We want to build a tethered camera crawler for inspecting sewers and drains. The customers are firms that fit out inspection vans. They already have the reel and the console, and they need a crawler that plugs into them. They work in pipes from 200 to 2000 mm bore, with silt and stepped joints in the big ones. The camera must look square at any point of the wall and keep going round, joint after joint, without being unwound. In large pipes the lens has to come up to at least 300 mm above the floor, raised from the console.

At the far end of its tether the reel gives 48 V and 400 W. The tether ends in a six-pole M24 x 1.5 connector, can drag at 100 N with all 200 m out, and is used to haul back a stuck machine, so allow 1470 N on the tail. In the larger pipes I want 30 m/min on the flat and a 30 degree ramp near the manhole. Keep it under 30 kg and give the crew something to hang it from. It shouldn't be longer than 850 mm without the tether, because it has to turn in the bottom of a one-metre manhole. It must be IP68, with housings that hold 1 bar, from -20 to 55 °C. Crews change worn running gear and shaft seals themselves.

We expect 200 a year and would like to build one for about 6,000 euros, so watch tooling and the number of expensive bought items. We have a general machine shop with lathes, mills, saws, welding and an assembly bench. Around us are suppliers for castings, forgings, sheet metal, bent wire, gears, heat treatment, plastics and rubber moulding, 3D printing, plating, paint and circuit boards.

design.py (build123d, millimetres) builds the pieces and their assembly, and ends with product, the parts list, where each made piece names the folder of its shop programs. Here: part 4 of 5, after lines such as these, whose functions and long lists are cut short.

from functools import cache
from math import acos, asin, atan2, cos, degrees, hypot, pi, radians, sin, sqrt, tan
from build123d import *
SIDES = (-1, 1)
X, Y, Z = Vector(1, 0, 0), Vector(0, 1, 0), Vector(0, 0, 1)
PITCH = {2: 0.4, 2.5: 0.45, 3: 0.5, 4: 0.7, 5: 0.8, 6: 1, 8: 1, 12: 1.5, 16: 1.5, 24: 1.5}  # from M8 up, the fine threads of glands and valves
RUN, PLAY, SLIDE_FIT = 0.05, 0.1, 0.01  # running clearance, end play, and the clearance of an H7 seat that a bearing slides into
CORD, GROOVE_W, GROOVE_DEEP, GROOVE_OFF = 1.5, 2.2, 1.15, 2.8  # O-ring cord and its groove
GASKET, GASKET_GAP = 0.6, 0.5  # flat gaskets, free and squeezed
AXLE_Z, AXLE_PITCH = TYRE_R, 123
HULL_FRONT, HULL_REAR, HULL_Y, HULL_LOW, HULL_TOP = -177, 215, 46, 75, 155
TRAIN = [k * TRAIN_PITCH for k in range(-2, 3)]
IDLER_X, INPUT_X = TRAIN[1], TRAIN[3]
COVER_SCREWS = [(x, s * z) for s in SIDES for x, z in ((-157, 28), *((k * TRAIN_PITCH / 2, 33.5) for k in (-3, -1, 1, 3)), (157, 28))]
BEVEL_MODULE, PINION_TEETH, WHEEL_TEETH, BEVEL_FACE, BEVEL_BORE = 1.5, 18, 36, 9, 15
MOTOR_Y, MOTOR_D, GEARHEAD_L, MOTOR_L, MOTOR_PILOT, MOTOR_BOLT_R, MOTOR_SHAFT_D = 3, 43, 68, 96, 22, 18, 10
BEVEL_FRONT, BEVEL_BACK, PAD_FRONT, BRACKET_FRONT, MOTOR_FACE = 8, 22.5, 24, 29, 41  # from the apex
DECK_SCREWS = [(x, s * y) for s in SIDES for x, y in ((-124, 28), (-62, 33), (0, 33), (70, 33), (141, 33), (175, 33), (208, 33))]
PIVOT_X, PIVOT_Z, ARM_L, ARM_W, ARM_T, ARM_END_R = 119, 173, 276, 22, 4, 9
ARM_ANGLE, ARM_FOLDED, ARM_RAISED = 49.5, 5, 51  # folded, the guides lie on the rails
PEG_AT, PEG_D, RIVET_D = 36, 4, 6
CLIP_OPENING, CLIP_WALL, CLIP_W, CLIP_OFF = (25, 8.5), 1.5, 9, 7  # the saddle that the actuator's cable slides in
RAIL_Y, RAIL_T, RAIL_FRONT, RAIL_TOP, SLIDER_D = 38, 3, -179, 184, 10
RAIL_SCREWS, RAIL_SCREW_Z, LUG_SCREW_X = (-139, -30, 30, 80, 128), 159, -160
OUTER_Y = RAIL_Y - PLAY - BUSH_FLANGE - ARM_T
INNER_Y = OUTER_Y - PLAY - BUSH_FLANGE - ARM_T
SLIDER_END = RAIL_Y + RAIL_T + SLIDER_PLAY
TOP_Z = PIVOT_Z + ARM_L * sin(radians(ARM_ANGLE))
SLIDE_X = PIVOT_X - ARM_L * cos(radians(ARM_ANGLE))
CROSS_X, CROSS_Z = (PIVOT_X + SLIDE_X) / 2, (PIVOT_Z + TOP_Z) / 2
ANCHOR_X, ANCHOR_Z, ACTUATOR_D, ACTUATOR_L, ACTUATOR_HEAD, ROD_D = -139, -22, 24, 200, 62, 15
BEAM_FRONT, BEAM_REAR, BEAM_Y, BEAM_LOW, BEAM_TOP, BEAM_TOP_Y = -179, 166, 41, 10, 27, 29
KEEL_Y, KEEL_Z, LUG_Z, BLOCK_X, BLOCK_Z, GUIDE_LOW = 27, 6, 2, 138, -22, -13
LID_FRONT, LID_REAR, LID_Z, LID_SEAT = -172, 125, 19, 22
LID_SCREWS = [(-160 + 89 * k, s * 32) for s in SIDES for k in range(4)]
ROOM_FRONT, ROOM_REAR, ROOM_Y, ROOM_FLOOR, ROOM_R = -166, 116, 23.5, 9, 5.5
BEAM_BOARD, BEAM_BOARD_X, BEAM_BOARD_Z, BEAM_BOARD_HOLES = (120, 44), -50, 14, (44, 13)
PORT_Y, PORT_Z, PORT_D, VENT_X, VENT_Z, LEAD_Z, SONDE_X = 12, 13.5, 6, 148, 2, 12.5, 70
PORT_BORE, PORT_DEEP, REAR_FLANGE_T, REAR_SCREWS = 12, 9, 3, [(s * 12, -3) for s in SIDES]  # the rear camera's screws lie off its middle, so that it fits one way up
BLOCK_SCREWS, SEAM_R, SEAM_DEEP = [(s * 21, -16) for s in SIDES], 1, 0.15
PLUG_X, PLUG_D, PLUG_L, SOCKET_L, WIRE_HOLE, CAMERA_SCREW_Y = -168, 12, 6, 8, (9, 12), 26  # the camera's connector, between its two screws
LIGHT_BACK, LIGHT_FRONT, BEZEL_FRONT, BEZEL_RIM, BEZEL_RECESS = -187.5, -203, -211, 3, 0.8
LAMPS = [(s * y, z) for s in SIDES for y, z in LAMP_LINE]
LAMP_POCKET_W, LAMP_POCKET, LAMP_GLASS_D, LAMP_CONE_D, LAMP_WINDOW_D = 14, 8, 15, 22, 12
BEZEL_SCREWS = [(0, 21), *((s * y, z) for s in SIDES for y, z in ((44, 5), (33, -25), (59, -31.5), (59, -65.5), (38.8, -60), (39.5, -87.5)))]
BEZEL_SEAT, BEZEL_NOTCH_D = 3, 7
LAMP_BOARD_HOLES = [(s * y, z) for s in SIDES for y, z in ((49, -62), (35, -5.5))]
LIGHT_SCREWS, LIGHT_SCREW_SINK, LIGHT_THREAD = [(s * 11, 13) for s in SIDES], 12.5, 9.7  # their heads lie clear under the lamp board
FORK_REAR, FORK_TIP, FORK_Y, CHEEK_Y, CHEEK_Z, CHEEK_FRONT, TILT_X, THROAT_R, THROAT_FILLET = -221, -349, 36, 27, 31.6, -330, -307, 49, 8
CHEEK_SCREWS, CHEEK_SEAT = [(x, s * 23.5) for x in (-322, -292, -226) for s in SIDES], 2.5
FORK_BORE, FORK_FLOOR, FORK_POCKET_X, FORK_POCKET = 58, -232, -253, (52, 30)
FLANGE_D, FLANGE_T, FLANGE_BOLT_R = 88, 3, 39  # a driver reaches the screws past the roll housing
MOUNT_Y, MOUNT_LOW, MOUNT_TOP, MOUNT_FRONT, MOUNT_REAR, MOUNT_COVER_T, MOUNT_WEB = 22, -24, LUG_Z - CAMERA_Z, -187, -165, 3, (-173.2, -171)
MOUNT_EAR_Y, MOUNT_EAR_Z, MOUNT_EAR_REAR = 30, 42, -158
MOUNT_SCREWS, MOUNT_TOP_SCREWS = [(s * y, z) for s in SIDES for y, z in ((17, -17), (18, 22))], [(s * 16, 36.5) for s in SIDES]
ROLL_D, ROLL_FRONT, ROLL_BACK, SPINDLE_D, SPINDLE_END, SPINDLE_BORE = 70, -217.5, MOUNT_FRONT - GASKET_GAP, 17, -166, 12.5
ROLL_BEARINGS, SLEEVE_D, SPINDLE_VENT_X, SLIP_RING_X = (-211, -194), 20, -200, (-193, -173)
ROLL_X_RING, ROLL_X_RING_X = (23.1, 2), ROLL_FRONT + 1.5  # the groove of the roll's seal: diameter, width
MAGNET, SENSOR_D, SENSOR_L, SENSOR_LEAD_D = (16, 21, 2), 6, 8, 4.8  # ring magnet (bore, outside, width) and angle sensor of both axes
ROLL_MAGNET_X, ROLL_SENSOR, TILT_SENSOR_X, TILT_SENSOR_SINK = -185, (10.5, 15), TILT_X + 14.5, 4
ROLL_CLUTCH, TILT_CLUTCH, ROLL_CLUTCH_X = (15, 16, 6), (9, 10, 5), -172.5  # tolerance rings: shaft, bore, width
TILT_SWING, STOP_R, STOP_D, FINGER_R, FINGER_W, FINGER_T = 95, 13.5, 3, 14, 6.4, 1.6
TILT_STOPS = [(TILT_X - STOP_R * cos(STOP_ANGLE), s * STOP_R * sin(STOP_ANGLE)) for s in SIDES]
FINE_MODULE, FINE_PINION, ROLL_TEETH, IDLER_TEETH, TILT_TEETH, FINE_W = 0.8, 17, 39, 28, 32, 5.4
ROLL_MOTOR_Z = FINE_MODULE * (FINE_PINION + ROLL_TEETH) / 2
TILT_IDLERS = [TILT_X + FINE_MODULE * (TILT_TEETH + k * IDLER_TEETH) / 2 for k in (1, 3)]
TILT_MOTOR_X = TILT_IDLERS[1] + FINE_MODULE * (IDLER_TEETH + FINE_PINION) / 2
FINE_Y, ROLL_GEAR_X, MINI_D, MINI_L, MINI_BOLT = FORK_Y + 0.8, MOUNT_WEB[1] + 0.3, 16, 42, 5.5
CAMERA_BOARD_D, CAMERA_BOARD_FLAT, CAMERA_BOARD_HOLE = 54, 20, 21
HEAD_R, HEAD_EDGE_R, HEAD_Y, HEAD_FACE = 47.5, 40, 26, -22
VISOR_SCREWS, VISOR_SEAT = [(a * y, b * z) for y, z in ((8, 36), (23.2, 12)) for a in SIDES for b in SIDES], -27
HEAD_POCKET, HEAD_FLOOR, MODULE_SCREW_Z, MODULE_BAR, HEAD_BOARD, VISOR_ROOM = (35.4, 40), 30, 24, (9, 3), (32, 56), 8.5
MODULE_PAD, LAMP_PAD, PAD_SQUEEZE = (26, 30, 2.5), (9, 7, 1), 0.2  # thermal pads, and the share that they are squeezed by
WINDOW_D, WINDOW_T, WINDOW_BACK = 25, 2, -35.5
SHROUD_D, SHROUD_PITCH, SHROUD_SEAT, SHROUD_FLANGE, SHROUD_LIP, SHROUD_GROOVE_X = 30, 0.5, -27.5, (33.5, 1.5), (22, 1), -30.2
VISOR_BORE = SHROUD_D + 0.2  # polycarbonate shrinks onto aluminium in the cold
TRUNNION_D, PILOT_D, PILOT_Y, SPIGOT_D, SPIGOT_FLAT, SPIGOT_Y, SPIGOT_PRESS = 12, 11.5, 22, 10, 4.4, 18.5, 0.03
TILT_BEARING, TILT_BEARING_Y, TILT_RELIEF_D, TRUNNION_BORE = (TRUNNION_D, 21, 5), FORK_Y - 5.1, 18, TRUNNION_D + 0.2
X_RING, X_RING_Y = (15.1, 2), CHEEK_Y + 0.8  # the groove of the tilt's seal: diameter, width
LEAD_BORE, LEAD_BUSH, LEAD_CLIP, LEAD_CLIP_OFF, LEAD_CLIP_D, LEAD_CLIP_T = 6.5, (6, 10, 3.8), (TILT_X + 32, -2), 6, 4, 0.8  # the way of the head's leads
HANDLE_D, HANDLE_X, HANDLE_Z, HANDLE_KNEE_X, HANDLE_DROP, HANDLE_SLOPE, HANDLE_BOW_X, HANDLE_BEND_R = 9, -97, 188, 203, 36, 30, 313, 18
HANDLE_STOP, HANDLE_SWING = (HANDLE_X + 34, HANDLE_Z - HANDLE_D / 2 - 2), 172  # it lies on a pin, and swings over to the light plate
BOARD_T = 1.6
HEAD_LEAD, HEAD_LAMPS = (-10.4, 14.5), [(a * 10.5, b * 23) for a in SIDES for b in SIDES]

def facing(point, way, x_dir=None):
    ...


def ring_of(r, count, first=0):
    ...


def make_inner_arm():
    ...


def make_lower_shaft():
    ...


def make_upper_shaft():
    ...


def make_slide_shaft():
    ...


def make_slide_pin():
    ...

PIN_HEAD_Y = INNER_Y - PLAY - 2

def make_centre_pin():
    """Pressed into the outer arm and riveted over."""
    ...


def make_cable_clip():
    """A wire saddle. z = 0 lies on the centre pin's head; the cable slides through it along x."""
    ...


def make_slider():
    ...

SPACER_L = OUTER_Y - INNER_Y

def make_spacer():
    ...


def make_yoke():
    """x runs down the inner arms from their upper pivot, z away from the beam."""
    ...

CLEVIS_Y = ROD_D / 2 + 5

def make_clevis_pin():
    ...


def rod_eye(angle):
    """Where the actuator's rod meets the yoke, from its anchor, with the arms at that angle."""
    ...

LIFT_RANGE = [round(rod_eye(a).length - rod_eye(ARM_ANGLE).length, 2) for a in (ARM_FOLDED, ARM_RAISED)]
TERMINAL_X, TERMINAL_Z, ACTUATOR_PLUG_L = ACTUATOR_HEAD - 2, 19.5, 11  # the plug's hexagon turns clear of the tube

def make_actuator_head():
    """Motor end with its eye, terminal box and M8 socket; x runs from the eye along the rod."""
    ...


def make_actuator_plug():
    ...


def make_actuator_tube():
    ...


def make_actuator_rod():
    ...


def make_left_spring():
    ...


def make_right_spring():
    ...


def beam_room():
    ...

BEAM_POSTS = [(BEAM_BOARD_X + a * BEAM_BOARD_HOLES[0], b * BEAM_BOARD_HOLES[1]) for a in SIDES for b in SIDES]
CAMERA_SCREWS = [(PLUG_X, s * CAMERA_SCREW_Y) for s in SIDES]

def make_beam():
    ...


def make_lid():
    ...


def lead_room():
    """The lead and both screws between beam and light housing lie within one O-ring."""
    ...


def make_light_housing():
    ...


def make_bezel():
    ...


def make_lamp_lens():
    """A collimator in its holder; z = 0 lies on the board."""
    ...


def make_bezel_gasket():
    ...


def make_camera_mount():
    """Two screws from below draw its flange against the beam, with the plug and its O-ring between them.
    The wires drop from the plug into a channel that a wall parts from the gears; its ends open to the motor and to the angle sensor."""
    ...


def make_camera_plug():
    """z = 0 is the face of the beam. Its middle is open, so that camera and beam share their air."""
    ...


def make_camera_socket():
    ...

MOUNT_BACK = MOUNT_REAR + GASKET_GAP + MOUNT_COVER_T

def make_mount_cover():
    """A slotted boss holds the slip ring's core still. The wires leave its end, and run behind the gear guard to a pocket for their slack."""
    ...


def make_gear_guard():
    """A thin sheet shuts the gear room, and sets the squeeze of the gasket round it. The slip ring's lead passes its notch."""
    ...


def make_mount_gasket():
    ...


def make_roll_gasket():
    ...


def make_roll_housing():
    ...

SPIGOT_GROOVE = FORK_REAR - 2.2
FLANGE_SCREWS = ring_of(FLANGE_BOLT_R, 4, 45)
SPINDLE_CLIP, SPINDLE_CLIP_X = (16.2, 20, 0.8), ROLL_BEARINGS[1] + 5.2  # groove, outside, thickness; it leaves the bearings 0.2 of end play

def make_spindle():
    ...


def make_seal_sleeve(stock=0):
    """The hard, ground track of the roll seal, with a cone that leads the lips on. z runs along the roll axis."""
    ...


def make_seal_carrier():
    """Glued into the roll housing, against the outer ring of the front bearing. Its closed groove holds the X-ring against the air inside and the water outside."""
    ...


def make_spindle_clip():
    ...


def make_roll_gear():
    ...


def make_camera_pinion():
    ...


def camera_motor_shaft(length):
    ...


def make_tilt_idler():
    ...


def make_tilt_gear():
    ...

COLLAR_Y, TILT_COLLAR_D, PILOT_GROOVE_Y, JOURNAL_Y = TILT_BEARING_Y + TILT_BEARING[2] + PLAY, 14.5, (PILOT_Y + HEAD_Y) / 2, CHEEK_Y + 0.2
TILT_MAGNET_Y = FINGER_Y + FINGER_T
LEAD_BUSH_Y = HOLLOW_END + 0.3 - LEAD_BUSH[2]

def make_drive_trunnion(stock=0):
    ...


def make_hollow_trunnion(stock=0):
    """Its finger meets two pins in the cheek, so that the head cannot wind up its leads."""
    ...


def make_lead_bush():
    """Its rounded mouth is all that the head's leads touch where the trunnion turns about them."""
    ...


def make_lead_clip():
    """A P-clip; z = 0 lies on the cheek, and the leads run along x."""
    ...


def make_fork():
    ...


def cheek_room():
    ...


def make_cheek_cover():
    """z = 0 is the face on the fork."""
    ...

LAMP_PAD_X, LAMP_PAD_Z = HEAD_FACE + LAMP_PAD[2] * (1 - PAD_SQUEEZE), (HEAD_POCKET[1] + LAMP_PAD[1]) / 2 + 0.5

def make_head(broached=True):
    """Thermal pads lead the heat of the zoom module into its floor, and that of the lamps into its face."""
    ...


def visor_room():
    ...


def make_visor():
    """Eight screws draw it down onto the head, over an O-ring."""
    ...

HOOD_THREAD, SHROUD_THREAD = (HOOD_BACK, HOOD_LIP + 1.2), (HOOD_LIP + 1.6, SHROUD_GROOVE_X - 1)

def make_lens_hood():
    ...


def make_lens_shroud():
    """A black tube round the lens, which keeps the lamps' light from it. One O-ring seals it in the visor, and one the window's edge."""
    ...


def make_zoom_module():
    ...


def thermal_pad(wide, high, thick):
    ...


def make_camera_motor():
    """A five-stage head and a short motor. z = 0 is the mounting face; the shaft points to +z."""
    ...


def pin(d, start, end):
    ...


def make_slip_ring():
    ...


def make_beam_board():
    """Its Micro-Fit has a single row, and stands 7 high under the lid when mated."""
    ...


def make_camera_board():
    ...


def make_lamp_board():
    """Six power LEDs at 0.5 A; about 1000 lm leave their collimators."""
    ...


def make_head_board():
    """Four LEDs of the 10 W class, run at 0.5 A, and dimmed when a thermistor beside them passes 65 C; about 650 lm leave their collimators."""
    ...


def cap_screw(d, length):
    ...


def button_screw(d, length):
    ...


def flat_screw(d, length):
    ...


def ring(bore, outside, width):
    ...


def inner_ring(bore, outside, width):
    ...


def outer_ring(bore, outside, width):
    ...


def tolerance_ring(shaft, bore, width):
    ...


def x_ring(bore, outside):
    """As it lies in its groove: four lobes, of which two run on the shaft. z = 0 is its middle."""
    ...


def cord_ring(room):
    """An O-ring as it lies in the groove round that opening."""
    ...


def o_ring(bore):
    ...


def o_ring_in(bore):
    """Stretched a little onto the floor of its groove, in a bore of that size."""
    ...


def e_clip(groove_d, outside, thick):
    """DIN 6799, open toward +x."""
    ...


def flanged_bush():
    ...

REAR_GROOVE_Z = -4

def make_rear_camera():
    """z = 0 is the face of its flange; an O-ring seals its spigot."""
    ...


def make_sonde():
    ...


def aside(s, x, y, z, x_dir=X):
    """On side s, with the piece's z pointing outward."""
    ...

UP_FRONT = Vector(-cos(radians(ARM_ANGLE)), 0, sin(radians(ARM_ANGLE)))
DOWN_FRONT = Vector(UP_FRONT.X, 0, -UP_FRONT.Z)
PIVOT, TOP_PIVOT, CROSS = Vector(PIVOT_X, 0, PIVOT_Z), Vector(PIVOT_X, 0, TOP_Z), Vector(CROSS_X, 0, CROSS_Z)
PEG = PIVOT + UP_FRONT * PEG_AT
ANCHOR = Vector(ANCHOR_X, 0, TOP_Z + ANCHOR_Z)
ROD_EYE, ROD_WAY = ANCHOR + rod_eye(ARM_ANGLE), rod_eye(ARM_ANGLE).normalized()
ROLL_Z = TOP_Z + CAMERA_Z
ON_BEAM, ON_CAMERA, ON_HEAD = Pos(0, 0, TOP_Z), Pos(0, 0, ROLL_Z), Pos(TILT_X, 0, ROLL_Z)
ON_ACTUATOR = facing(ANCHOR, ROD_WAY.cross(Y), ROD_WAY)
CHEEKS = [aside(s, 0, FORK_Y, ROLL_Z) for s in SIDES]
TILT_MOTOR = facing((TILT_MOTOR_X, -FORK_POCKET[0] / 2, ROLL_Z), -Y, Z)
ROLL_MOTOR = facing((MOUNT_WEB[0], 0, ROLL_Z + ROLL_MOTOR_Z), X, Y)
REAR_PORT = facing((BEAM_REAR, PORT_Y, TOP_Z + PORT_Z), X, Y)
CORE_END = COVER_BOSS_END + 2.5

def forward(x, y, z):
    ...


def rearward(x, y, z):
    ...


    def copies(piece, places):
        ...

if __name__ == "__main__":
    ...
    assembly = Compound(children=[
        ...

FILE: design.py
        *copies(make_inner_arm(), [aside(s, PIVOT_X, INNER_Y, TOP_Z, DOWN_FRONT) for s in SIDES]),  # Inner arm
        aside(1, PIVOT_X, 0, PIVOT_Z) * make_lower_shaft(),  # Lower shaft-1
        aside(1, PIVOT_X, 0, TOP_Z) * make_upper_shaft(),  # Upper shaft-1
        aside(1, SLIDE_X, 0, PIVOT_Z) * make_slide_shaft(),  # Slide shaft-1
        *copies(make_slide_pin(), [aside(s, SLIDE_X, 0, TOP_Z) for s in SIDES]),  # Slide pin
        *copies(make_centre_pin(), [aside(s, CROSS_X, 0, CROSS_Z) for s in SIDES]),  # Centre pin
        facing(CROSS - Y * PIN_HEAD_Y, Y, -UP_FRONT) * make_cable_clip(),  # Cable clip-1
        facing(CROSS - Y * (PIN_HEAD_Y - CLIP_WALL), Y) * button_screw(3, 6),  # Clip screw-1
        *copies(flanged_bush(), [aside(s, x, y, z) for x, y, z in ((PIVOT_X, OUTER_Y, PIVOT_Z), (CROSS_X, INNER_Y, CROSS_Z), (PIVOT_X, INNER_Y, TOP_Z)) for s in SIDES]),  # Arm bush
        *copies(make_slider(), [aside(s, SLIDE_X, 0, z) for z in (PIVOT_Z, TOP_Z) for s in SIDES]),  # Slider
        *copies(make_spacer(), [aside(s, x, y, z) for x, y, z in ((SLIDE_X, INNER_Y + ARM_T, PIVOT_Z), (PIVOT_X, RAIL_Y - SPACER_L, TOP_Z)) for s in SIDES]),  # Spacer
        *copies(ring(5.3, 15, 1.2), [aside(s, SLIDE_X, SLIDER_END, z) for z in (PIVOT_Z, TOP_Z) for s in SIDES]),  # Slider washer
        *copies(button_screw(5, 10), [aside(s, SLIDE_X, SLIDER_END + 1.2, z) for z in (PIVOT_Z, TOP_Z) for s in SIDES]),  # Slider screw
        *copies(button_screw(5, 12), [aside(s, PIVOT_X, RAIL_Y + RAIL_T, z) for z in (PIVOT_Z, TOP_Z) for s in SIDES]),  # Shaft screw
        *copies(pin(PEG_D, 0, 20), [aside(s, PEG.X, OUTER_Y + ARM_T - 20, PEG.Z) for s in SIDES]),  # Spring peg
        Pos(PIVOT) * make_left_spring(),  # Left spring-1
        Pos(PIVOT) * make_right_spring(),  # Right spring-1
        facing(TOP_PIVOT, DOWN_FRONT.cross(Y), DOWN_FRONT) * make_yoke(),  # Yoke-1
        ON_ACTUATOR * make_actuator_head(),  # Actuator head-1
        ON_ACTUATOR * rearward(TERMINAL_X, 0, TERMINAL_Z) * make_actuator_plug(),  # Actuator plug-1
        ON_ACTUATOR * make_actuator_tube(),  # Actuator tube-1
        ON_ACTUATOR * make_actuator_rod(),  # Actuator rod-1
        *copies(make_clevis_pin(), [aside(1, at.X, 0, at.Z) for at in (ANCHOR, ROD_EYE)]),  # Clevis pin
        *copies(e_clip(5, 11, 0.7), [aside(1, at.X, CLEVIS_Y + PLAY, at.Z, Z) for at in (ANCHOR, ROD_EYE)]),  # Clevis clip

        ON_BEAM * make_beam(),  # Beam-1
        ON_BEAM * make_lid(),  # Lid-1

        ON_BEAM * Pos(0, 0, LID_Z - GROOVE_DEEP + CORD / 2) * cord_ring(beam_room()),  # Lid O-ring-1
        *copies(button_screw(3, 10), [ON_BEAM * Pos(x, y, LID_SEAT) for x, y in LID_SCREWS]),  # Lid screw
        ON_BEAM * Pos(BEAM_BOARD_X, 0, BEAM_BOARD_Z) * make_beam_board(),  # Beam board-1
        *copies(cap_screw(2.5, 5), [ON_BEAM * Pos(x, y, BEAM_BOARD_Z + BOARD_T) for x, y in BEAM_POSTS]),  # Beam board screw
        ON_BEAM * Pos(SONDE_X, 0, ROOM_FLOOR) * make_sonde(),  # Sonde-1
        REAR_PORT * make_rear_camera(),  # Rear camera-1
        REAR_PORT * Pos(0, 0, REAR_GROOVE_Z) * o_ring_in(PORT_BORE),  # Port O-ring-1
        *copies(button_screw(3, 8), [REAR_PORT * Pos(x, y, REAR_FLANGE_T) for x, y in REAR_SCREWS]),  # Port screw
        *copies(button_screw(3, 6), [ON_BEAM * forward(BLOCK_X, y, z) for y, z in BLOCK_SCREWS]),  # Block screw
        ON_BEAM * rearward(BEAM_FRONT - GROOVE_DEEP + CORD / 2, 0, 0) * cord_ring(lead_room()),  # Lead O-ring-1
        ON_BEAM * Pos(PLUG_X, 0, LUG_Z) * make_camera_socket(),  # Camera socket-1
        ON_BEAM * make_light_housing(),  # Light housing-1
        *copies(cap_screw(4, 20), [ON_BEAM * forward(LIGHT_FRONT + LIGHT_SCREW_SINK, y, z) for y, z in LIGHT_SCREWS]),  # Light housing screw
        ON_BEAM * forward(LIGHT_FRONT + LAMP_POCKET, 0, 0) * make_lamp_board(),  # Lamp board-1
        *copies(cap_screw(2.5, 5), [ON_BEAM * forward(LIGHT_FRONT + LAMP_POCKET - BOARD_T, y, z) for y, z in LAMP_BOARD_HOLES]),  # Lamp board screw
        *copies(make_lamp_lens(), [*[ON_BEAM * forward(LIGHT_FRONT + LAMP_POCKET - BOARD_T, y, z) for y, z in LAMPS], *[ON_HEAD * forward(HEAD_FACE - BOARD_T, y, z) for y, z in HEAD_LAMPS]]),  # Lamp lens
        ON_BEAM * forward(LIGHT_FRONT + (GASKET - GASKET_GAP) / 2, 0, 0) * make_bezel_gasket(),  # Bezel gasket-1
        ON_BEAM * make_bezel(),  # Bezel-1
        *copies(pin(LAMP_GLASS_D - PLAY, 0, 2), [ON_BEAM * forward(LIGHT_FRONT - GASKET_GAP, y, z) for y, z in LAMPS]),  # Lamp window
        *copies(cap_screw(2.5, 10), [ON_BEAM * forward(BEZEL_FRONT + BEZEL_SEAT, y, z) for y, z in BEZEL_SCREWS]),  # Bezel screw

        ON_CAMERA * make_camera_mount(),  # Camera mount-1
        ON_CAMERA * rearward(MOUNT_REAR - (GASKET - GASKET_GAP) / 2, 0, 0) * make_mount_gasket(),  # Mount gasket-1
        ON_CAMERA * rearward(MOUNT_REAR, 0, 0) * make_gear_guard(),  # Gear guard-1
        ON_CAMERA * make_mount_cover(),  # Mount cover-1
        *copies(flat_screw(3, 35), [ON_CAMERA * rearward(MOUNT_BACK, y, z) for y, z in MOUNT_SCREWS]),  # Mount screw
        *copies(flat_screw(3, 8), [ON_CAMERA * rearward(MOUNT_BACK, y, z) for y, z in MOUNT_TOP_SCREWS]),  # Mount cover screw
        *copies(cap_screw(4, 16), [ON_CAMERA * facing((x, y, MOUNT_EAR_Z), -Z) for x, y in CAMERA_SCREWS]),  # Camera screw
        ON_CAMERA * Pos(PLUG_X, 0, MOUNT_TOP) * make_camera_plug(),  # Camera plug-1
        ON_CAMERA * Pos(PLUG_X, 0, MOUNT_TOP - GROOVE_DEEP + CORD / 2) * o_ring(PLUG_D + 1),  # Riser O-ring-1
        ON_CAMERA * rearward(ROLL_BACK - (GASKET - GASKET_GAP) / 2, 0, 0) * make_roll_gasket(),  # Roll gasket-1
        ON_CAMERA * make_roll_housing(),  # Roll housing-1
        *copies(outer_ring(17, 26, 5), [rearward(x, 0, ROLL_Z) for x in ROLL_BEARINGS]),  # Roll bearing outer
        *copies(inner_ring(17, 26, 5), [rearward(x, 0, ROLL_Z) for x in ROLL_BEARINGS]),  # Roll bearing inner
        ON_CAMERA * make_seal_carrier(),  # Seal carrier-1
        rearward(ROLL_X_RING_X + ROLL_X_RING[1] / 2, 0, ROLL_Z) * x_ring(SLEEVE_D, ROLL_X_RING[0]),  # Roll seal-1
        rearward(0, 0, ROLL_Z) * make_seal_sleeve(),  # Seal sleeve-1
        rearward(SPINDLE_CLIP_X, 0, ROLL_Z) * make_spindle_clip(),  # Spindle clip-1
        rearward(ROLL_CLUTCH_X, 0, ROLL_Z) * tolerance_ring(*ROLL_CLUTCH),  # Roll clutch-1
        aside(-1, TILT_X, FINE_Y, ROLL_Z) * tolerance_ring(*TILT_CLUTCH),  # Tilt clutch-1
        *copies(ring(*MAGNET), [rearward(ROLL_MAGNET_X, 0, ROLL_Z), aside(1, TILT_X, TILT_MAGNET_Y, ROLL_Z)]),  # Ring magnet
        *copies(pin(SENSOR_D - RUN, 0, SENSOR_L), [ON_CAMERA * rearward(ROLL_MAGNET_X, *ROLL_SENSOR), aside(1, TILT_SENSOR_X, FORK_Y - TILT_SENSOR_SINK, ROLL_Z)]),  # Angle sensor
        *copies(make_camera_motor(), [ROLL_MOTOR, TILT_MOTOR]),  # Camera motor
        ROLL_MOTOR * Rot(0, 0, 90) * camera_motor_shaft(ROLL_GEAR_X + FINE_W - MOUNT_WEB[0]),  # Roll motor shaft-1
        TILT_MOTOR * Rot(0, 0, -90) * camera_motor_shaft(FINE_Y + FINE_W - FORK_POCKET[0] / 2),  # Tilt motor shaft-1
        *copies(flat_screw(2, 6), [ROLL_MOTOR * Pos(s * MINI_BOLT, 0, MOUNT_WEB[1] - MOUNT_WEB[0]) for s in SIDES]),  # Roll motor screw
        *copies(cap_screw(2, 10), [TILT_MOTOR * Pos(s * MINI_BOLT, 0, FORK_Y - 3 - FORK_POCKET[0] / 2) for s in SIDES]),  # Tilt motor screw
        *copies(make_camera_pinion(), [facing((ROLL_GEAR_X, 0, ROLL_Z + ROLL_MOTOR_Z), X, Z), aside(-1, TILT_MOTOR_X, FINE_Y, ROLL_Z)]),  # Camera pinion
        facing((0, 0, ROLL_Z), X, Z) * make_roll_gear(),  # Roll gear-1
        ON_CAMERA * make_spindle(),  # Spindle-1
        rearward(SPIGOT_GROOVE, 0, ROLL_Z) * o_ring_in(FORK_BORE),  # Spindle O-ring-1
        *copies(flat_screw(3, 8), [ON_CAMERA * rearward(FORK_REAR + FLANGE_T, y, z) for y, z in FLANGE_SCREWS]),  # Flange screw
        rearward(0, 0, ROLL_Z) * make_slip_ring(),  # Slip ring body-1
        rearward(0, 0, ROLL_Z) * pin(5 - RUN, SLIP_RING_X[1] - 9.9, CORE_END),  # Slip ring core-1
        ON_CAMERA * make_fork(),  # Fork-1
        rearward(FORK_FLOOR, 0, ROLL_Z) * make_camera_board(),  # Camera board-1
        *copies(cap_screw(2.5, 6), [ON_CAMERA * rearward(FORK_FLOOR + BOARD_T, 0, s * CAMERA_BOARD_HOLE) for s in SIDES]),  # Camera board screw
        *copies(make_cheek_cover(), CHEEKS),  # Cheek cover
        *copies(cord_ring(cheek_room()), [at * Pos(0, 0, GROOVE_DEEP - CORD / 2) for at in CHEEKS]),  # Cheek O-ring
        *copies(cap_screw(3, 8), [at * Pos(x, y, CHEEK_SEAT) for at in CHEEKS for x, y in CHEEK_SCREWS]),  # Cheek screw
        *copies(outer_ring(*TILT_BEARING), [aside(s, TILT_X, TILT_BEARING_Y, ROLL_Z) for s in SIDES]),  # Tilt bearing outer
        *copies(inner_ring(*TILT_BEARING), [aside(s, TILT_X, TILT_BEARING_Y, ROLL_Z) for s in SIDES]),  # Tilt bearing inner
        *copies(x_ring(TRUNNION_D, X_RING[0]), [aside(s, TILT_X, X_RING_Y + X_RING[1] / 2, ROLL_Z) for s in SIDES]),  # Tilt seal
        *copies(pin(3, 0, 12), [aside(-1, x, FORK_Y - 5.5, ROLL_Z) for x in TILT_IDLERS]),  # Idler pin
        *copies(pin(STOP_D, 0, 8), [aside(1, x, FORK_Y - 5.5, ROLL_Z + z) for x, z in TILT_STOPS]),  # Tilt stop
        *copies(make_tilt_idler(), [aside(-1, x, FINE_Y, ROLL_Z) * Rot(0, 0, turned) for x, turned in zip(TILT_IDLERS, (180 / IDLER_TEETH, 0))]),  # Tilt idler
        aside(-1, TILT_X, FINE_Y, ROLL_Z) * make_tilt_gear(),  # Tilt gear-1
        aside(-1, TILT_X, 0, ROLL_Z) * make_drive_trunnion(),  # Drive trunnion-1
        aside(1, TILT_X, 0, ROLL_Z) * make_hollow_trunnion(),  # Hollow trunnion-1
        *copies(o_ring_in(PILOT_D), [aside(s, TILT_X, PILOT_GROOVE_Y, ROLL_Z) for s in SIDES]),  # Trunnion O-ring
        aside(1, TILT_X, LEAD_BUSH_Y, ROLL_Z) * make_lead_bush(),  # Lead bush-1
        aside(1, LEAD_CLIP[0], FORK_Y, ROLL_Z + LEAD_CLIP[1]) * make_lead_clip(),  # Lead clip-1
        aside(1, LEAD_CLIP[0], FORK_Y + LEAD_CLIP_T, ROLL_Z + LEAD_CLIP[1]) * cap_screw(2.5, 5),  # Lead clip screw-1
        ON_HEAD * make_head(),  # Head-1
        ON_HEAD * forward(HEAD_FLOOR + MODULE_PAD[2] * PAD_SQUEEZE / 2, 0, 0) * thermal_pad(*MODULE_PAD),  # Module pad-1
        *copies(thermal_pad(*LAMP_PAD), [ON_HEAD * forward(LAMP_PAD_X + LAMP_PAD[2] * PAD_SQUEEZE / 2, y, s * LAMP_PAD_Z) for y, _ in HEAD_LAMPS[::2] for s in SIDES]),  # Lamp pad
        ON_HEAD * make_zoom_module(),  # Zoom module-1
        ON_HEAD * forward(HEAD_FACE, 0, 0) * make_head_board(),  # Head board-1
        *copies(cap_screw(2.5, 10), [ON_HEAD * forward(HEAD_FACE - BOARD_T, 0, s * MODULE_SCREW_Z) for s in SIDES]),  # Module screw
        ON_HEAD * forward(HEAD_FACE + GROOVE_DEEP - CORD / 2, 0, 0) * cord_ring(visor_room()),  # Visor O-ring-1
        ON_HEAD * make_visor(),  # Visor-1
        *copies(cap_screw(2.5, 10), [ON_HEAD * forward(VISOR_SEAT, y, z) for y, z in VISOR_SCREWS]),  # Visor screw
        ON_HEAD * make_lens_hood(),  # Lens hood-1
        ON_HEAD * make_lens_shroud(),  # Lens shroud-1
        ON_HEAD * forward(SHROUD_GROOVE_X, 0, 0) * o_ring_in(VISOR_BORE),  # Shroud O-ring-1
        ON_HEAD * forward(WINDOW_BACK, 0, 0) * pin(WINDOW_D, 0, WINDOW_T),  # Camera window-1
        ON_HEAD * forward(WINDOW_BACK - WINDOW_T / 2, 0, 0) * o_ring_in(WINDOW_D + 2 * GROOVE_DEEP),  # Window O-ring-1
    ])

    def some(name, *numbers):
        return [f"{name}-{k}" for k in numbers]

    def every(name, count, first=1):
        return some(name, *range(first, first + count))

    def on_side(s, name, count=1):
        return every(name, count, 1 + count * (s > 0))

    def made(name, material, finish, **more):
        return {name: {"folder": name.lower().replace(" ", "_"), "material": material, "finish": finish, **more}}

    def unit(what, finish, material, grams, **more):
        return {"bought": what, "finish": finish, "material": material, "grams": grams, **more}

    def thread(d, start, end, male=False, pitch=None):
        return {"male": male, "d": d, "pitch": pitch or PITCH[d], "from": list(start), "to": list(end)}

    def stud(d, length):
        return [thread(d, (0, 0, 0), (0, 0, -length), True)]

    def put(what, way=None, travel=60):
        return {"put": [what] if isinstance(what, str) else what, **({"from": list(way), "travel": travel} if way else {})}

    def led(what, *moves):
        return {"put": [what] if isinstance(what, str) else what, "path": [list(move) for move in moves]}

    def group(name, *group_steps):
        return {"group": name, "steps": list(group_steps)}

    def bearing(name, *numbers):
        return [f"{name} bearing {part}-{k}" for k in numbers for part in ("outer", "inner")]

    def hinge(name, on, at, axis=Y, moves=None, **more):
        return {"name": name, "type": "hinge", "on": on, "moves": moves or name, "at": list(at), "axis": list(axis), **more}

    def mesh(follows, drive, ratio, *between):
        return {"follows": follows, "drive": drive, "ratio": ratio, "between": list(between)}

    def cable(d, colour, *runs):
        """Each run is a body and its points; a point's direction is given, or follows its neighbours."""
        spots = [(body, Vector(p[:3]), p[3] if len(p) > 3 else None) for body, *points in runs for p in points]
        way = lambda k: spots[k][2] or (spots[min(k + 1, len(spots) - 1)][1] - spots[max(k - 1, 0)][1]).normalized()
        return {"d": d, "finish": colour, "through": [[body, list(at), list(way(k))] for k, (body, at, _) in enumerate(spots)]}

    ALU, STEEL, FREE_STEEL = "aluminium 6061-T6", "stainless steel 304", "stainless steel 303"
    SILVER, BRIGHT, ORANGE, LEAD = "aluminium", "stainless steel", "#f0691e rubber", "black rubber"
    DRIVE_MOTOR = "brushless flat motor 43 mm, 48 V 80 W, 4800 rpm, with Hall sensors and planetary gearhead 42 mm, 49:1, 8 N m, 12 N m peak, keyed shaft 10"
    CAMERA_MOTOR = "DC planetary gear motor 16 mm, 12 V 1 W, 850:1, 0.3 N m, 0.45 N m peak, with suppression"
    ACTUATOR = "electric linear actuator 12 V 15 W, 1000 N, stroke 50, self-locking lead screw, end switches and potentiometer, M8 socket, IP68"
    TETHER = "tether connector M24, 6 poles, 10 A, IP68, with strain anchor and spring guard"
    THIN_BEARING = "ball bearing 6904, 20 x 37 x 9"
    SLIP_RING = "capsule slip ring 12.4 mm, 6 ways, 2 A, HD video"

    pieces = {}
    for name in ("Hull", "Deck", "Gear cover", "Motor bracket", "Hub 100", "Hub 130", "Extender", "Beam", "Light housing", "Bezel", "Camera mount", "Mount cover",
                 "Roll housing", "Seal carrier", "Spindle", "Fork", "Cheek cover", "Head"):
        pieces |= made(name, ALU, SILVER)
    for name in ("Guard", "Guard plate", "Handle", "Handle eye", "Lifting eye", "Rail", "Guide", "Outer arm", "Inner arm", "Yoke", "Gear guard"):
        pieces |= made(name, STEEL, BRIGHT)
    for name in ("Left handle post", "Right handle post", "Lower shaft", "Upper shaft", "Slide shaft", "Slide pin", "Spacer", "Clevis pin"):
        pieces |= made(name, FREE_STEEL, BRIGHT)
    for names, material, finish in ((("Axle", "Idler shaft", "Seal sleeve", "Drive trunnion", "Hollow trunnion"), "stainless steel 420", BRIGHT),
                                    (("Input shaft", "Train gear", "Axle gear"), "case-hardening steel 16MnCr5", "steel"), (("Lead bush",), "acetal (POM)", "white plastic"),
                                    (("Slider", "Handle sleeve"), "phosphor bronze", "bronze"), (("Roll gear", "Camera pinion", "Tilt idler", "Tilt gear"), "brass C360", "brass"),
                                    (("Lid", "Inner rim"), ALU, "black paint"), (("Tyre 100", "Tyre 130"), "rubber NR", "black rubber"),
                                    (("Bezel gasket", "Mount gasket", "Roll gasket"), "rubber NBR", "black rubber"), (("Visor",), "PC", "clear"),
                                    (("Drive board", "Beam board", "Camera board", "Lamp board", "Head board"), "FR4", "green plastic")):
        for name in names:
            pieces |= made(name, material, finish)
    pieces |= made("Outer rim", ALU, SILVER, inside="black paint")
    pieces |= made("Centre pin", STEEL, BRIGHT, set=True)
    for name, (start, end), male in (("Lens hood", HOOD_THREAD, False), ("Lens shroud", SHROUD_THREAD, True)):
        pieces |= made(name, ALU, "black paint", threads=[thread(SHROUD_D, (start, 0, 0), (end, 0, 0), male, SHROUD_PITCH)])
    locked = [f"{name} screw" for name in ("Wheel", "Rim", "Motor", "Bracket", "Rail", "Accessory", "Guide", "Slider", "Shaft", "Post", "Handle", "Guard", "Lifting eye", "Clip", "Block",
                                           "Light housing", "Camera", "Mount", "Flange", "Roll motor", "Tilt motor", "Port", "Resistor", "Lead clip")]
    for what, names in {
        "ISO4762 M2x10": ["Tilt motor screw"], "ISO4762 M2.5x5": ["Beam board screw", "Lamp board screw", "Lead clip screw"], "ISO4762 M2.5x6": ["Camera board screw"],
        "ISO4762 M2.5x10": ["Bezel screw", "Module screw", "Visor screw"], "ISO4762 M3x8": ["Drive board screw", "Cheek screw"], "ISO4762 M3x10": ["Deck screw", "Resistor screw"],
        "ISO4762 M3x16": ["Motor screw"], "ISO4762 M4x5": ["Accessory screw"], "ISO4762 M4x12": ["Cover screw"], "ISO4762 M4x16": ["Camera screw"], "ISO4762 M4x20": ["Light housing screw"],
        "ISO4762 M4x50": ["Bracket screw"], "ISO4762 M5x16": ["Guard screw", "Lifting eye screw"], "ISO4762 M5x18": ["Handle screw"], "ISO4762 M6x20": ["Rim screw"], "ISO4017 M8x20": ["Wheel screw"],
        "ISO7380 M3x6": ["Clip screw", "Block screw"], "ISO7380 M3x8": ["Port screw"], "ISO7380 M3x10": ["Lid screw"], "ISO7380 M4x8": ["Rail screw"], "ISO7380 M4x10": ["Guide screw"],
        "ISO7380 M4x22": ["Post screw"], "ISO7380 M5x10": ["Slider screw"], "ISO7380 M5x12": ["Shaft screw"], "ISO10642 M2x6": ["Roll motor screw"],
        "ISO10642 M3x8": ["Flange screw", "Mount cover screw"], "ISO10642 M3x35": ["Mount screw"], "DIN6799 12": ["Bevel clip"], "DIN6799 5": ["Clevis clip"],
        "ISO2338 2x8": ["Handle pin"], "ISO2338 3x8": ["Tilt stop"], "ISO2338 3x12": ["Idler pin"], "ISO2338 4x14": ["Cover dowel", "Handle stop"], "ISO2338 5x12": ["Drive pin"],
    }.items():
        pieces |= {name: {"bought": what + " with thread lock" * (name in locked), "material": STEEL, "finish": BRIGHT} for name in names}
    for name, number in (("Axle", 6004), ("Input", 6903), ("Idler hull", 6901), ("Idler", 6801), ("Pinion", 6803), ("Roll", 6803), ("Tilt", 6801)):
        pieces |= {f"{name} bearing {part}": {"bought": f"BEARING {number}"} for part in ("outer", "inner")}
    for name, what, grams in (("Cover O-ring", "O-ring NBR 236 x 1.5", 2), ("Deck O-ring", "O-ring NBR 224 x 1.5", 2), ("Lid O-ring", "O-ring NBR 210 x 1.5", 2),
                              ("Cheek O-ring", "O-ring NBR 76 x 1.5", 0.6), ("Visor O-ring", "O-ring NBR 59 x 1.5", 0.4), ("Spindle O-ring", "O-ring NBR 55 x 1.5", 0.4),
                              ("Lead O-ring", "O-ring NBR 25 x 1.5", 0.2), ("Riser O-ring", "O-ring NBR 13 x 1.5", 0.1), ("Port O-ring", "O-ring NBR 9.5 x 1.5", 0.1),
                              ("Trunnion O-ring", "O-ring NBR 9 x 1.5", 0.1), ("Shroud O-ring", "O-ring NBR 27.5 x 1.5", 0.2), ("Window O-ring", "O-ring NBR 24.5 x 1.5", 0.2),
                              ("Tilt seal", "X-ring NBR 12.42 x 1.78, for rotary shafts, 10 bar either way", 0.2),
                              ("Axle seal", "lip seal NBR 20 x 35 x 6, pressure type with dirt lip", 6), ("Roll seal", "X-ring NBR 20.35 x 1.78, for rotary shafts, 10 bar either way", 0.3)):
        pieces[name] = unit(what, "black rubber", "rubber NBR", grams)
    pieces |= {
        "Drive motor": unit(DRIVE_MOTOR, "dark grey paint", "steel C45", 610, threads=[thread(3, (x, y, 0), (x, y, 10)) for x, y in ring_of(MOTOR_BOLT_R, 4, 45)]),
        "Drive motor shaft": unit(DRIVE_MOTOR, "steel", "steel C45", 23),
        "Bevel pinion": unit("bevel gear module 1.5, 18 teeth, hardened, bore 10 with keyway, hub ground to 17", "blackened steel", "case-hardening steel 16MnCr5", 35),
        "Bevel wheel": unit("bevel gear module 1.5, 36 teeth, hardened, bore 15 with keyway", "blackened steel", "case-hardening steel 16MnCr5", 100),
        "Hull bearing outer": unit(THIN_BEARING, "steel", "bearing steel 100Cr6", 24),
        "Hull bearing inner": unit(THIN_BEARING, "steel", "bearing steel 100Cr6", 13),
        "Seal clip": unit("lugless retaining ring for a 35 mm bore", BRIGHT, "stainless spring steel 301", 1, flexible=True),
        "Brake resistor": unit("power resistor 33 ohm 100 W, TO-247, insulated, on heat paste", "black plastic", "PPS-GF40", 4),
        "Gear key": unit("parallel key DIN 6885 4 x 4 x 10", "steel", "steel C45", 1.2),
        "Axle key": unit("parallel key DIN 6885 6 x 6 x 12", "steel", "steel C45", 3),
        "Bevel key": unit("parallel key DIN 6885 5 x 5 x 14", "steel", "steel C45", 2.5),
        "Pneumatic tyre": unit("pneumatic tyre 9 x 3.50-4 with tube and bent valve", "black rubber", "rubber NR", 730),
        "Fill valve": unit("air fill valve M8 x 1 with cap and O-ring", "black plastic", "brass C360", 7, threads=stud(8, 8)),
        "Relief valve": unit("pressure relief vent plug M12 x 1.5 with O-ring, 1.2 bar", BRIGHT, STEEL, 11, threads=stud(12, 7.5)),
        "Relief nut": unit("gland lock nut M12 x 1.5", BRIGHT, "brass C360", 2, threads=[thread(12, (0, 0, 0), (0, 0, -3))]),
        "Cable gland": unit("cable gland M12 x 1.5, IP68", BRIGHT, STEEL, 14, threads=stud(12, 7)),
        "Elbow gland": unit("elbow cable gland M8 x 1 with O-ring, IP68", BRIGHT, STEEL, 11, threads=stud(8, 8)),
        "Lift switch": unit("sealed inductive limit switch 12 V, senses 5 mm sideways, M8 x 1 stud with O-ring", BRIGHT, STEEL, 20, threads=stud(8, 8)),
        "Deck nut": unit("gland lock nut M8 x 1, 10 across flats", BRIGHT, "brass C360", 0.9, threads=[thread(8, (0, 0, 0), (0, 0, -3))]),
        "Spring peg": unit("grooved pin ISO 8741 4 x 20", BRIGHT, STEEL, 2),
        "Cable clip": unit("closed wire saddle 25 x 8.5, screw mount", "black plastic", "PA6", 1),
        "Lead clip": unit("P-clip for 4 mm cable", "black plastic", "PA6", 0.1),
        "Tether socket": unit(TETHER, BRIGHT, STEEL, 70, threads=stud(24, 10)),
        "Tether plug": unit(TETHER, BRIGHT, STEEL, 160),
        "Tether guard": unit(TETHER, BRIGHT, "stainless spring steel 301", 28),
        "Rear camera": unit("rear camera 12 V 1.5 W with lamp ring, balanced analogue HD output, two-hole flange, 12 mm spigot, IP68", "black paint", ALU, 18),
        "Sonde": unit("locating sonde 512 Hz, 12 V 1 W, potted", "black plastic", "PA6", 35),
        "Arm bush": unit("flanged polymer bush 8 x 10 x 5", "dark grey plastic", "acetal (POM)", 0.4),
        "Hub washer": unit("thick washer DIN 7349 M8", BRIGHT, STEEL, 9.2),
        "Slider washer": unit("large washer ISO 7093 M5", BRIGHT, STEEL, 1.5),
        "Handle spring": unit("spiral torsion spring, strip 3 x 0.6, 4.5 turns, 30 degrees preload", BRIGHT, "stainless spring steel 301", 3, flexible=True),
        "Left spring": unit("torsion spring 2 x 17, pitch 3.3, left hand, 10 degrees preload", BRIGHT, "stainless spring steel 301", 11, flexible=True),
        "Right spring": unit("torsion spring 2 x 17, pitch 3.3, right hand, 10 degrees preload", BRIGHT, "stainless spring steel 301", 11, flexible=True),
        "Actuator head": unit(ACTUATOR, SILVER, ALU, 140, threads=[thread(8, (TERMINAL_X, 0, TERMINAL_Z), (TERMINAL_X + 5, 0, TERMINAL_Z), True)]),
        "Actuator plug": unit("keyed cable plug M8 x 1, 5 poles, 3 A, IP68", BRIGHT, "brass C360", 4, threads=[thread(8, (0, 0, 0), (0, 0, 5.5))]),
        "Actuator tube": unit(ACTUATOR, "black paint", ALU, 230),
        "Actuator rod": unit(ACTUATOR, "chrome", STEEL, 80),
        "Camera motor": unit(CAMERA_MOTOR, "steel", "steel C45", 38, threads=[thread(2, (s * MINI_BOLT, 0, 0), (s * MINI_BOLT, 0, -5)) for s in SIDES]),
        "Roll motor shaft": unit(CAMERA_MOTOR, "steel", "steel C45", 1),
        "Tilt motor shaft": unit(CAMERA_MOTOR, "steel", "steel C45", 1),
        "Roll clutch": unit("tolerance ring 15 x 16 x 6, as a slip clutch of 0.9 N m", BRIGHT, "stainless spring steel 301", 0.4),
        "Tilt clutch": unit("tolerance ring 9 x 10 x 5, as a slip clutch of 0.7 N m", BRIGHT, "stainless spring steel 301", 0.2),
        "Spindle clip": unit("lugless retaining ring for a 17 mm shaft", BRIGHT, "stainless spring steel 301", 0.7, flexible=True),
        "Ring magnet": unit("ring magnet 16 x 21 x 2, magnetised across", "chrome", "steel C45", 2.2),
        "Angle sensor": unit("absolute magnetic angle sensor, off axis, 3.3 V 0.05 W, potted 6 x 8", "black plastic", "PA6", 0.5),
        "Camera plug": unit("keyed panel plug 12 mm, 12 poles, 1.5 A each, vented", "black plastic", "PA6", 2.5),
        "Camera socket": unit("keyed panel socket 12 mm, 12 poles, 1.5 A each, vented", "black plastic", "PA6", 1.5),
        "Lamp lens": unit("LED collimator lens 10 mm, 45 degrees, with holder", "clear", "PC", 0.5),
        "Slip ring body": unit(SLIP_RING, "black plastic", "PC", 7),
        "Slip ring core": unit(SLIP_RING, "black plastic", "PC", 2),
        "Zoom module": unit("zoom camera module 1080p, 10x, autofocus, balanced analogue HD output, aluminium case, -20 to 70 C, 12 V 3 W", "black paint", ALU, 110),
        "Module pad": unit("thermal gap pad 26 x 30 x 2.5, 3 W/mK, self-adhesive", "grey rubber", "silicone", 5.5),
        "Lamp pad": unit("thermal gap pad 9 x 7 x 1, 3 W/mK, self-adhesive", "grey rubber", "silicone", 0.2),
        "Lamp window": unit("toughened glass window 15 x 2", "clear", "glass", 1),
        "Camera window": unit("sapphire glass window 25 x 2", "clear", "glass", 4),
    }

    SHAFTS = ("front axle", "idler", "middle axle", "input", "rear axle")
    bodies, joins, joints, couples, hull_steps, wheel_steps = {"frame": []}, [], [], [], [], []
    hull_bay_steps, train_steps = [], []
    for s, hand in zip(SIDES, ("left", "right")):
        out, half = Y * s, int(s > 0)
        one = lambda name: on_side(s, name)[0]
        axles, axle_gears, axle_keys, seals, clips = (on_side(s, name, 3) for name in ("Axle", "Axle gear", "Axle key", "Axle seal", "Seal clip"))
        shafts = [axles[0], one("Idler shaft"), axles[1], one("Input shaft"), axles[2]]
        gears = [axle_gears[0], one("Train gear"), axle_gears[1], one("Input shaft"), axle_gears[2]]
        keys = [axle_keys[0], one("Gear key"), axle_keys[1], one("Bevel key"), axle_keys[2]]
        inboard = [("Hull", 3 * half + 1), ("Idler hull", half + 1), ("Hull", 3 * half + 2), ("Input", 2 * half + 1), ("Hull", 3 * half + 3)]
        outboard = [("Axle", 3 * half + 1), ("Idler", half + 1), ("Axle", 3 * half + 2), ("Input", 2 * half + 2), ("Axle", 3 * half + 3)]
        for k, (role, shaft, x) in enumerate(zip(SHAFTS, shafts, TRAIN)):
            (hull_outer, hull_inner), (cover_outer, cover_inner) = bearing(*inboard[k]), bearing(*outboard[k])
            bodies[f"{hand} {role}"] = [shaft, *[gears[k]] * (gears[k] != shaft), keys[k], hull_inner, cover_inner]
            joints.append(hinge(f"{hand} {role}", "frame", (x, s * HULL_Y, AXLE_Z)))
            joins += [[hull_inner, shaft, "press"], [cover_inner, shaft, "press"]]
            keyed_gear = [put(keys[k], X), put(gears[k], out)] * (gears[k] != shaft)
            hull_steps += [group(f"{hand} {role} shaft", put(shaft), put([hull_outer, hull_inner], -out), *keyed_gear, put([cover_outer, cover_inner], out)), put(f"@{hand} {role} shaft", out)]
            if k < 4:
                couples.append(mesh(f"{hand} {role}", f"{hand} {SHAFTS[k + 1]}", -1, gears[k], gears[k + 1]))
        pinion_outer, pinion_inner = bearing("Pinion", half + 1)
        bodies[f"{hand} input"] += [one("Bevel wheel"), one("Bevel clip")]
        bodies[f"{hand} motor"] = [one("Drive motor shaft"), one("Bevel pinion"), pinion_inner]
        joints.append(hinge(f"{hand} motor", "frame", (INPUT_X + s * MOTOR_FACE, s * MOTOR_Y, AXLE_Z), X))
        couples.append(mesh(f"{hand} motor", f"{hand} input", -WHEEL_TEETH / PINION_TEETH, one("Bevel pinion"), one("Bevel wheel")))
        joins += [[c, one("Gear cover"), how] for rings, how in ((seals, "press"), (clips, "snap")) for c in rings] + [[dowel, "Hull-1", "press"] for dowel in on_side(s, "Cover dowel", 2)]
        joins += [[one("Bevel clip"), one("Input shaft"), "snap"], [pinion_outer, one("Motor bracket"), "press"], [pinion_inner, one("Bevel pinion"), "press"]]
        hull_steps += [led(one("Bevel key"), X * 6, Z * 60), led(one("Bevel wheel"), out * -18.1, Z * 80), put(one("Bevel clip"), Z)]
        hull_bay_steps += [group(f"{hand} drive", put(one("Motor bracket")), put([pinion_outer, pinion_inner], X * -s), put(one("Bevel pinion"), X * -s),
                                 put([one("Drive motor"), one("Drive motor shaft")], X * s), put(on_side(s, "Motor screw", 4), X * -s)),
                           led(f"@{hand} drive", X * 7 * s, Z * 90), put(on_side(s, "Bracket screw", 2), Z, 80)]
        train_steps += [put(on_side(s, "Cover dowel", 2), out), group(f"{hand} cover", put(one("Gear cover")), put(one("Cover O-ring"), -out)),
                        put(f"@{hand} cover", out), put(on_side(s, "Cover screw", len(COVER_SCREWS)), out), put(seals, out), put(clips, out)]
        for k, role in enumerate(SHAFTS[::2]):
            n, end = 2 * half + k // 2 + 1, 3 * half + k + 1
            pins, outside = every("Drive pin", 4, 4 * end - 3), [f"Hub washer-{end}", f"Wheel screw-{end}"]
            hub_copy, tyre = (one("Hub 100"), one("Tyre 100")) if k == 1 else (f"Hub 130-{n}", f"Tyre 130-{n}")
            joins += [[tyre, hub_copy, "overmould"], *[[p, hub_copy, "press"] for p in pins]]
            wheel_steps += [group(f"{hand} {role} wheel", put(hub_copy), put(tyre, out), put(pins, out)), put(f"@{hand} {role} wheel", out)]
            bodies[f"{hand} {role}"] += [hub_copy, tyre, *pins, *outside]
            if k != 1:
                stack, bolts = [f"{name}-{n}" for name in ("Extender", "Inner rim", "Pneumatic tyre", "Outer rim")], every("Rim screw", 4, 4 * n - 3)
                wheel_steps += [group(f"large wheel {n}", put(stack[1]), put(stack[0], -out, 90), *[put(c, out, 90) for c in stack[2:]], put(bolts, out)), put(f"@large wheel {n}", out, 100)]
                bodies[f"{hand} {role}"] += stack + bolts
            wheel_steps += [put(c, out, 110) for c in outside]

    bodies |= {
        "handle": ["Handle-1", *every("Handle eye", 2), *every("Handle pin", 2)],
        "outer arms": [*every("Outer arm", 2), *every("Arm bush", 2), *every("Centre pin", 2), *every("Slide pin", 2), *every("Spring peg", 2), *every("Slider", 2, 3),
                       *every("Slider washer", 2, 3), *every("Slider screw", 2, 3), "Cable clip-1", "Clip screw-1"],

        "inner arms": [*every("Inner arm", 2), *every("Arm bush", 4, 3), "Slide shaft-1", "Yoke-1", *every("Spacer", 2), *every("Slider", 2), *every("Slider washer", 2),
                       *every("Slider screw", 2), "Clevis pin-2", "Clevis clip-2"],
        "beam": ["Beam-1", "Lid-1", "Lid O-ring-1", *every("Lid screw", len(LID_SCREWS)), "Beam board-1", *every("Beam board screw", 4), "Sonde-1", "Rear camera-1", "Relief valve-2",
                 "Fill valve-2", "Cable gland-2", *every("Guide", 2), *every("Guide screw", 6), "Upper shaft-1", *every("Shaft screw", 2, 3), *every("Spacer", 2, 3), "Clevis pin-1",
                 "Clevis clip-1", "Light housing-1", *every("Light housing screw", 2), "Lamp board-1", *every("Lamp board screw", 4), "Bezel gasket-1", "Bezel-1", *every("Lamp window", 6),
                 *every("Bezel screw", len(BEZEL_SCREWS)), "Camera mount-1", "Mount gasket-1", "Mount cover-1", *every("Mount screw", 4), *every("Camera screw", 2), "Roll housing-1",
                 *every("Roll bearing outer", 2), "Seal carrier-1", "Roll seal-1", "Camera motor-1", *every("Roll motor screw", 2), "Slip ring core-1",
                 *every("Mount cover screw", 2), "Roll gasket-1", "Lead O-ring-1", "Riser O-ring-1", "Camera plug-1", "Camera socket-1", "Angle sensor-1", *every("Lamp lens", 6), *every("Block screw", 2),
                 "Port O-ring-1", *every("Port screw", 2), "Gear guard-1"],
        "actuator": ["Actuator head-1", "Actuator tube-1", "Actuator plug-1"],
        "actuator rod": ["Actuator rod-1"],
        "roll motor": ["Roll motor shaft-1", "Camera pinion-1"],
        "fork": ["Fork-1", "Spindle-1", "Spindle O-ring-1", *every("Flange screw", 4), "Roll gear-1", *every("Roll bearing inner", 2), "Slip ring body-1", "Camera board-1",
                 *every("Camera board screw", 2), *every("Cheek cover", 2), *every("Cheek O-ring", 2), *every("Cheek screw", 12), *every("Tilt bearing outer", 2), *every("Tilt seal", 2),
                 *every("Idler pin", 2), "Camera motor-2", *every("Tilt motor screw", 2), "Seal sleeve-1", "Spindle clip-1", "Roll clutch-1", "Ring magnet-1", "Angle sensor-2", *every("Tilt stop", 2),
                 "Lead clip-1", "Lead clip screw-1"],
        "tilt motor": ["Tilt motor shaft-1", "Camera pinion-2"],
        "first tilt idler": ["Tilt idler-1"],
        "second tilt idler": ["Tilt idler-2"],
        "head": ["Head-1", "Drive trunnion-1", "Hollow trunnion-1", "Tilt gear-1", *every("Tilt bearing inner", 2), "Zoom module-1", "Head board-1", *every("Module screw", 2),
                 "Visor O-ring-1", "Visor-1", *every("Visor screw", len(VISOR_SCREWS)), "Lens hood-1", "Camera window-1", "Tilt clutch-1", "Ring magnet-2", *every("Lamp lens", 4, 7),
                 *every("Trunnion O-ring", 2), "Lead bush-1", "Module pad-1", *every("Lamp pad", 4), "Lens shroud-1", "Shroud O-ring-1", "Window O-ring-1"],
    }
    for k, trunnion in ((1, "Drive trunnion-1"), (2, "Hollow trunnion-1")):
        joins += [[f"Guard plate-{k}", "Guard-1", "weld"], [f"Handle eye-{k}", "Handle-1", "weld"], [f"Inner arm-{k}", "Yoke-1", "weld"],
                  [f"Handle pin-{k}", f"Handle eye-{k}", "press"], [f"Handle stop-{k}", ("Left", "Right")[k - 1] + " handle post-1", "press"],
                  *[[c, f"Outer arm-{k}", "press"] for c in (f"Arm bush-{k}", f"Slide pin-{k}", f"Spring peg-{k}")], [f"Centre pin-{k}", f"Outer arm-{k}", "stake"],
                  *[[c, f"Inner arm-{k}", "press"] for c in some("Arm bush", k + 2, k + 4)],
                  [f"Clevis clip-{k}", f"Clevis pin-{k}", "snap"], [f"Roll bearing outer-{k}", "Roll housing-1", "press"], [f"Roll bearing inner-{k}", "Spindle-1", "press"],
                  *[[f"{name}-{k}", "Fork-1", "press"] for name in ("Tilt bearing outer", "Idler pin", "Tilt stop")], [trunnion, "Head-1", "press"], [f"Tilt bearing inner-{k}", trunnion, "press"]]
    joins += [["Clevis pin-1", "Beam-1", "press"], ["Clevis pin-2", "Yoke-1", "press"], ["Seal carrier-1", "Roll housing-1", "glue"], ["Spindle clip-1", "Spindle-1", "snap"],
              ["Roll clutch-1", "Spindle-1", "press"], ["Roll gear-1", "Roll clutch-1", "press"], ["Tilt clutch-1", "Drive trunnion-1", "press"], ["Tilt gear-1", "Tilt clutch-1", "press"],
              ["Seal sleeve-1", "Spindle-1", "glue"], ["Ring magnet-1", "Spindle-1", "glue"], ["Ring magnet-2", "Hollow trunnion-1", "glue"], ["Angle sensor-1", "Camera mount-1", "glue"],
              ["Angle sensor-2", "Fork-1", "glue"], ["Camera plug-1", "Camera mount-1", "glue"], ["Camera socket-1", "Beam-1", "glue"],
              *[[c, "Lamp board-1", "glue"] for c in every("Lamp lens", 6)], *[[c, "Head board-1", "glue"] for c in every("Lamp lens", 4, 7)],
              ["Camera pinion-1", "Roll motor shaft-1", "glue"], ["Camera pinion-2", "Tilt motor shaft-1", "glue"], ["Slip ring body-1", "Spindle-1", "glue"], ["Slip ring core-1", "Mount cover-1", "glue"],
              ["Sonde-1", "Beam-1", "glue"], *[[c, "Bezel-1", "glue"] for c in every("Lamp window", 6)],
              ["Lead bush-1", "Hollow trunnion-1", "press"], *[[c, "Head-1", "glue"] for c in ("Module pad-1", *every("Lamp pad", 4))]]
    swing = [ARM_FOLDED - ARM_ANGLE, ARM_RAISED - ARM_ANGLE]
    nod = [ROD_WAY.get_signed_angle(rod_eye(a), Y) for a in (ARM_FOLDED, ARM_RAISED)]
    joints += [
        hinge("handle", "frame", (HANDLE_X, 0, HANDLE_Z), -Y, range=[0, HANDLE_SWING], after={"lift": LIFT_RANGE[0]}, holds_by="hand"),  # the crawler hangs from it, tail down, at about 150 degrees
        hinge("outer arms", "frame", PIVOT, range=swing),
        hinge("scissor", "outer arms", CROSS, moves="inner arms", range=[-2 * a for a in reversed(swing)]),
        hinge("beam", "inner arms", TOP_PIVOT, range=swing),
        hinge("actuator", "beam", ANCHOR, range=nod),
        {"name": "lift", "type": "slide", "on": "actuator", "moves": "actuator rod", "at": list(ANCHOR + ROD_WAY * ACTUATOR_L), "axis": list(ROD_WAY), "range": LIFT_RANGE},
        hinge("camera roll", "beam", (FORK_REAR, 0, ROLL_Z), X, "fork"),
        hinge("roll motor", "beam", (MOUNT_WEB[0], 0, ROLL_Z + ROLL_MOTOR_Z), X),
        hinge("tilt", "fork", (TILT_X, 0, ROLL_Z), moves="head", range=[-TILT_SWING, TILT_SWING]),
        hinge("first tilt idler", "fork", (TILT_IDLERS[0], -FORK_Y, ROLL_Z)),
        hinge("second tilt idler", "fork", (TILT_IDLERS[1], -FORK_Y, ROLL_Z)),
        hinge("tilt motor", "fork", (TILT_MOTOR_X, -FORK_Y, ROLL_Z)),
    ]
    couples += [mesh("roll motor", "camera roll", -ROLL_TEETH / FINE_PINION, "Camera pinion-1", "Roll gear-1"), mesh("first tilt idler", "tilt", -TILT_TEETH / IDLER_TEETH, "Tilt idler-1", "Tilt gear-1"),
                mesh("second tilt idler", "first tilt idler", -1, "Tilt idler-2", "Tilt idler-1"), mesh("tilt motor", "second tilt idler", -IDLER_TEETH / FINE_PINION, "Camera pinion-2", "Tilt idler-2")]

    both = lambda step: [item for k, s in enumerate(SIDES, 1) for item in step(k, Y * s)]
    # The O-rings go in greased; that of the deck is stretched 1.5% onto the inner wall of its groove, and stays there overhead.
    # The head goes into the fork empty; its leads are then threaded through the trunnion, and plugged into the zoom module before that slides in.
    # The coiled cable is plugged into the drive board before the deck closes, and into the beam board before the lid does; camera and actuator plug in from outside.
    order = [
        put("Hull-1"), *hull_steps, *hull_bay_steps, *train_steps,
        put("Brake resistor-1", Z, 80), put("Resistor screw-1", Z, 80), put("Tether socket-1", X), put("Cable gland-1", Z), put("Drive board-1", Z), put(every("Drive board screw", 4), Z),
        group("deck", put("Deck-1"), put(["Fill valve-1", "Elbow gland-1", "Lift switch-1", "Relief valve-1"], Z), put([*every("Deck nut", 3), "Relief nut-1", "Deck O-ring-1"], -Z)),
        put("@deck", Z), put(every("Deck screw", len(DECK_SCREWS)), Z),
        group("scissor", put("Inner arm-1"), put(["Slide shaft-1", "Yoke-1", "Upper shaft-1"], Y, 90), put("Inner arm-2", Y),
              *both(lambda k, out: [put(some("Arm bush", k + 2, k + 4), out), led(f"Centre pin-{k}", out * -15, X * 60),
                                    group(f"outer arm {k}", put(f"Outer arm-{k}"), put(f"Arm bush-{k}", out), put([f"Slide pin-{k}", f"Spring peg-{k}"], -out))]),
              put("@outer arm 1", -Y), put("Lower shaft-1", Y, 90), put("Left spring-1", Y, 90), put("Right spring-1", Y), put("@outer arm 2", Y),
              *both(lambda k, out: [put(some("Spacer", k, k + 2), out), put(some("Slider", k, k + 2), out)]), put("Cable clip-1", Y, 20), put("Clip screw-1", Y, 20)),
        put("@scissor", Z),
        *both(lambda k, out: [put(f"Rail-{k}", out), put([*on_side(out.Y, "Rail screw", len(RAIL_SCREWS)), f"Accessory screw-{k}", f"Shaft screw-{k}", f"Slider washer-{k}"], out), put(f"Slider screw-{k}", out)]),
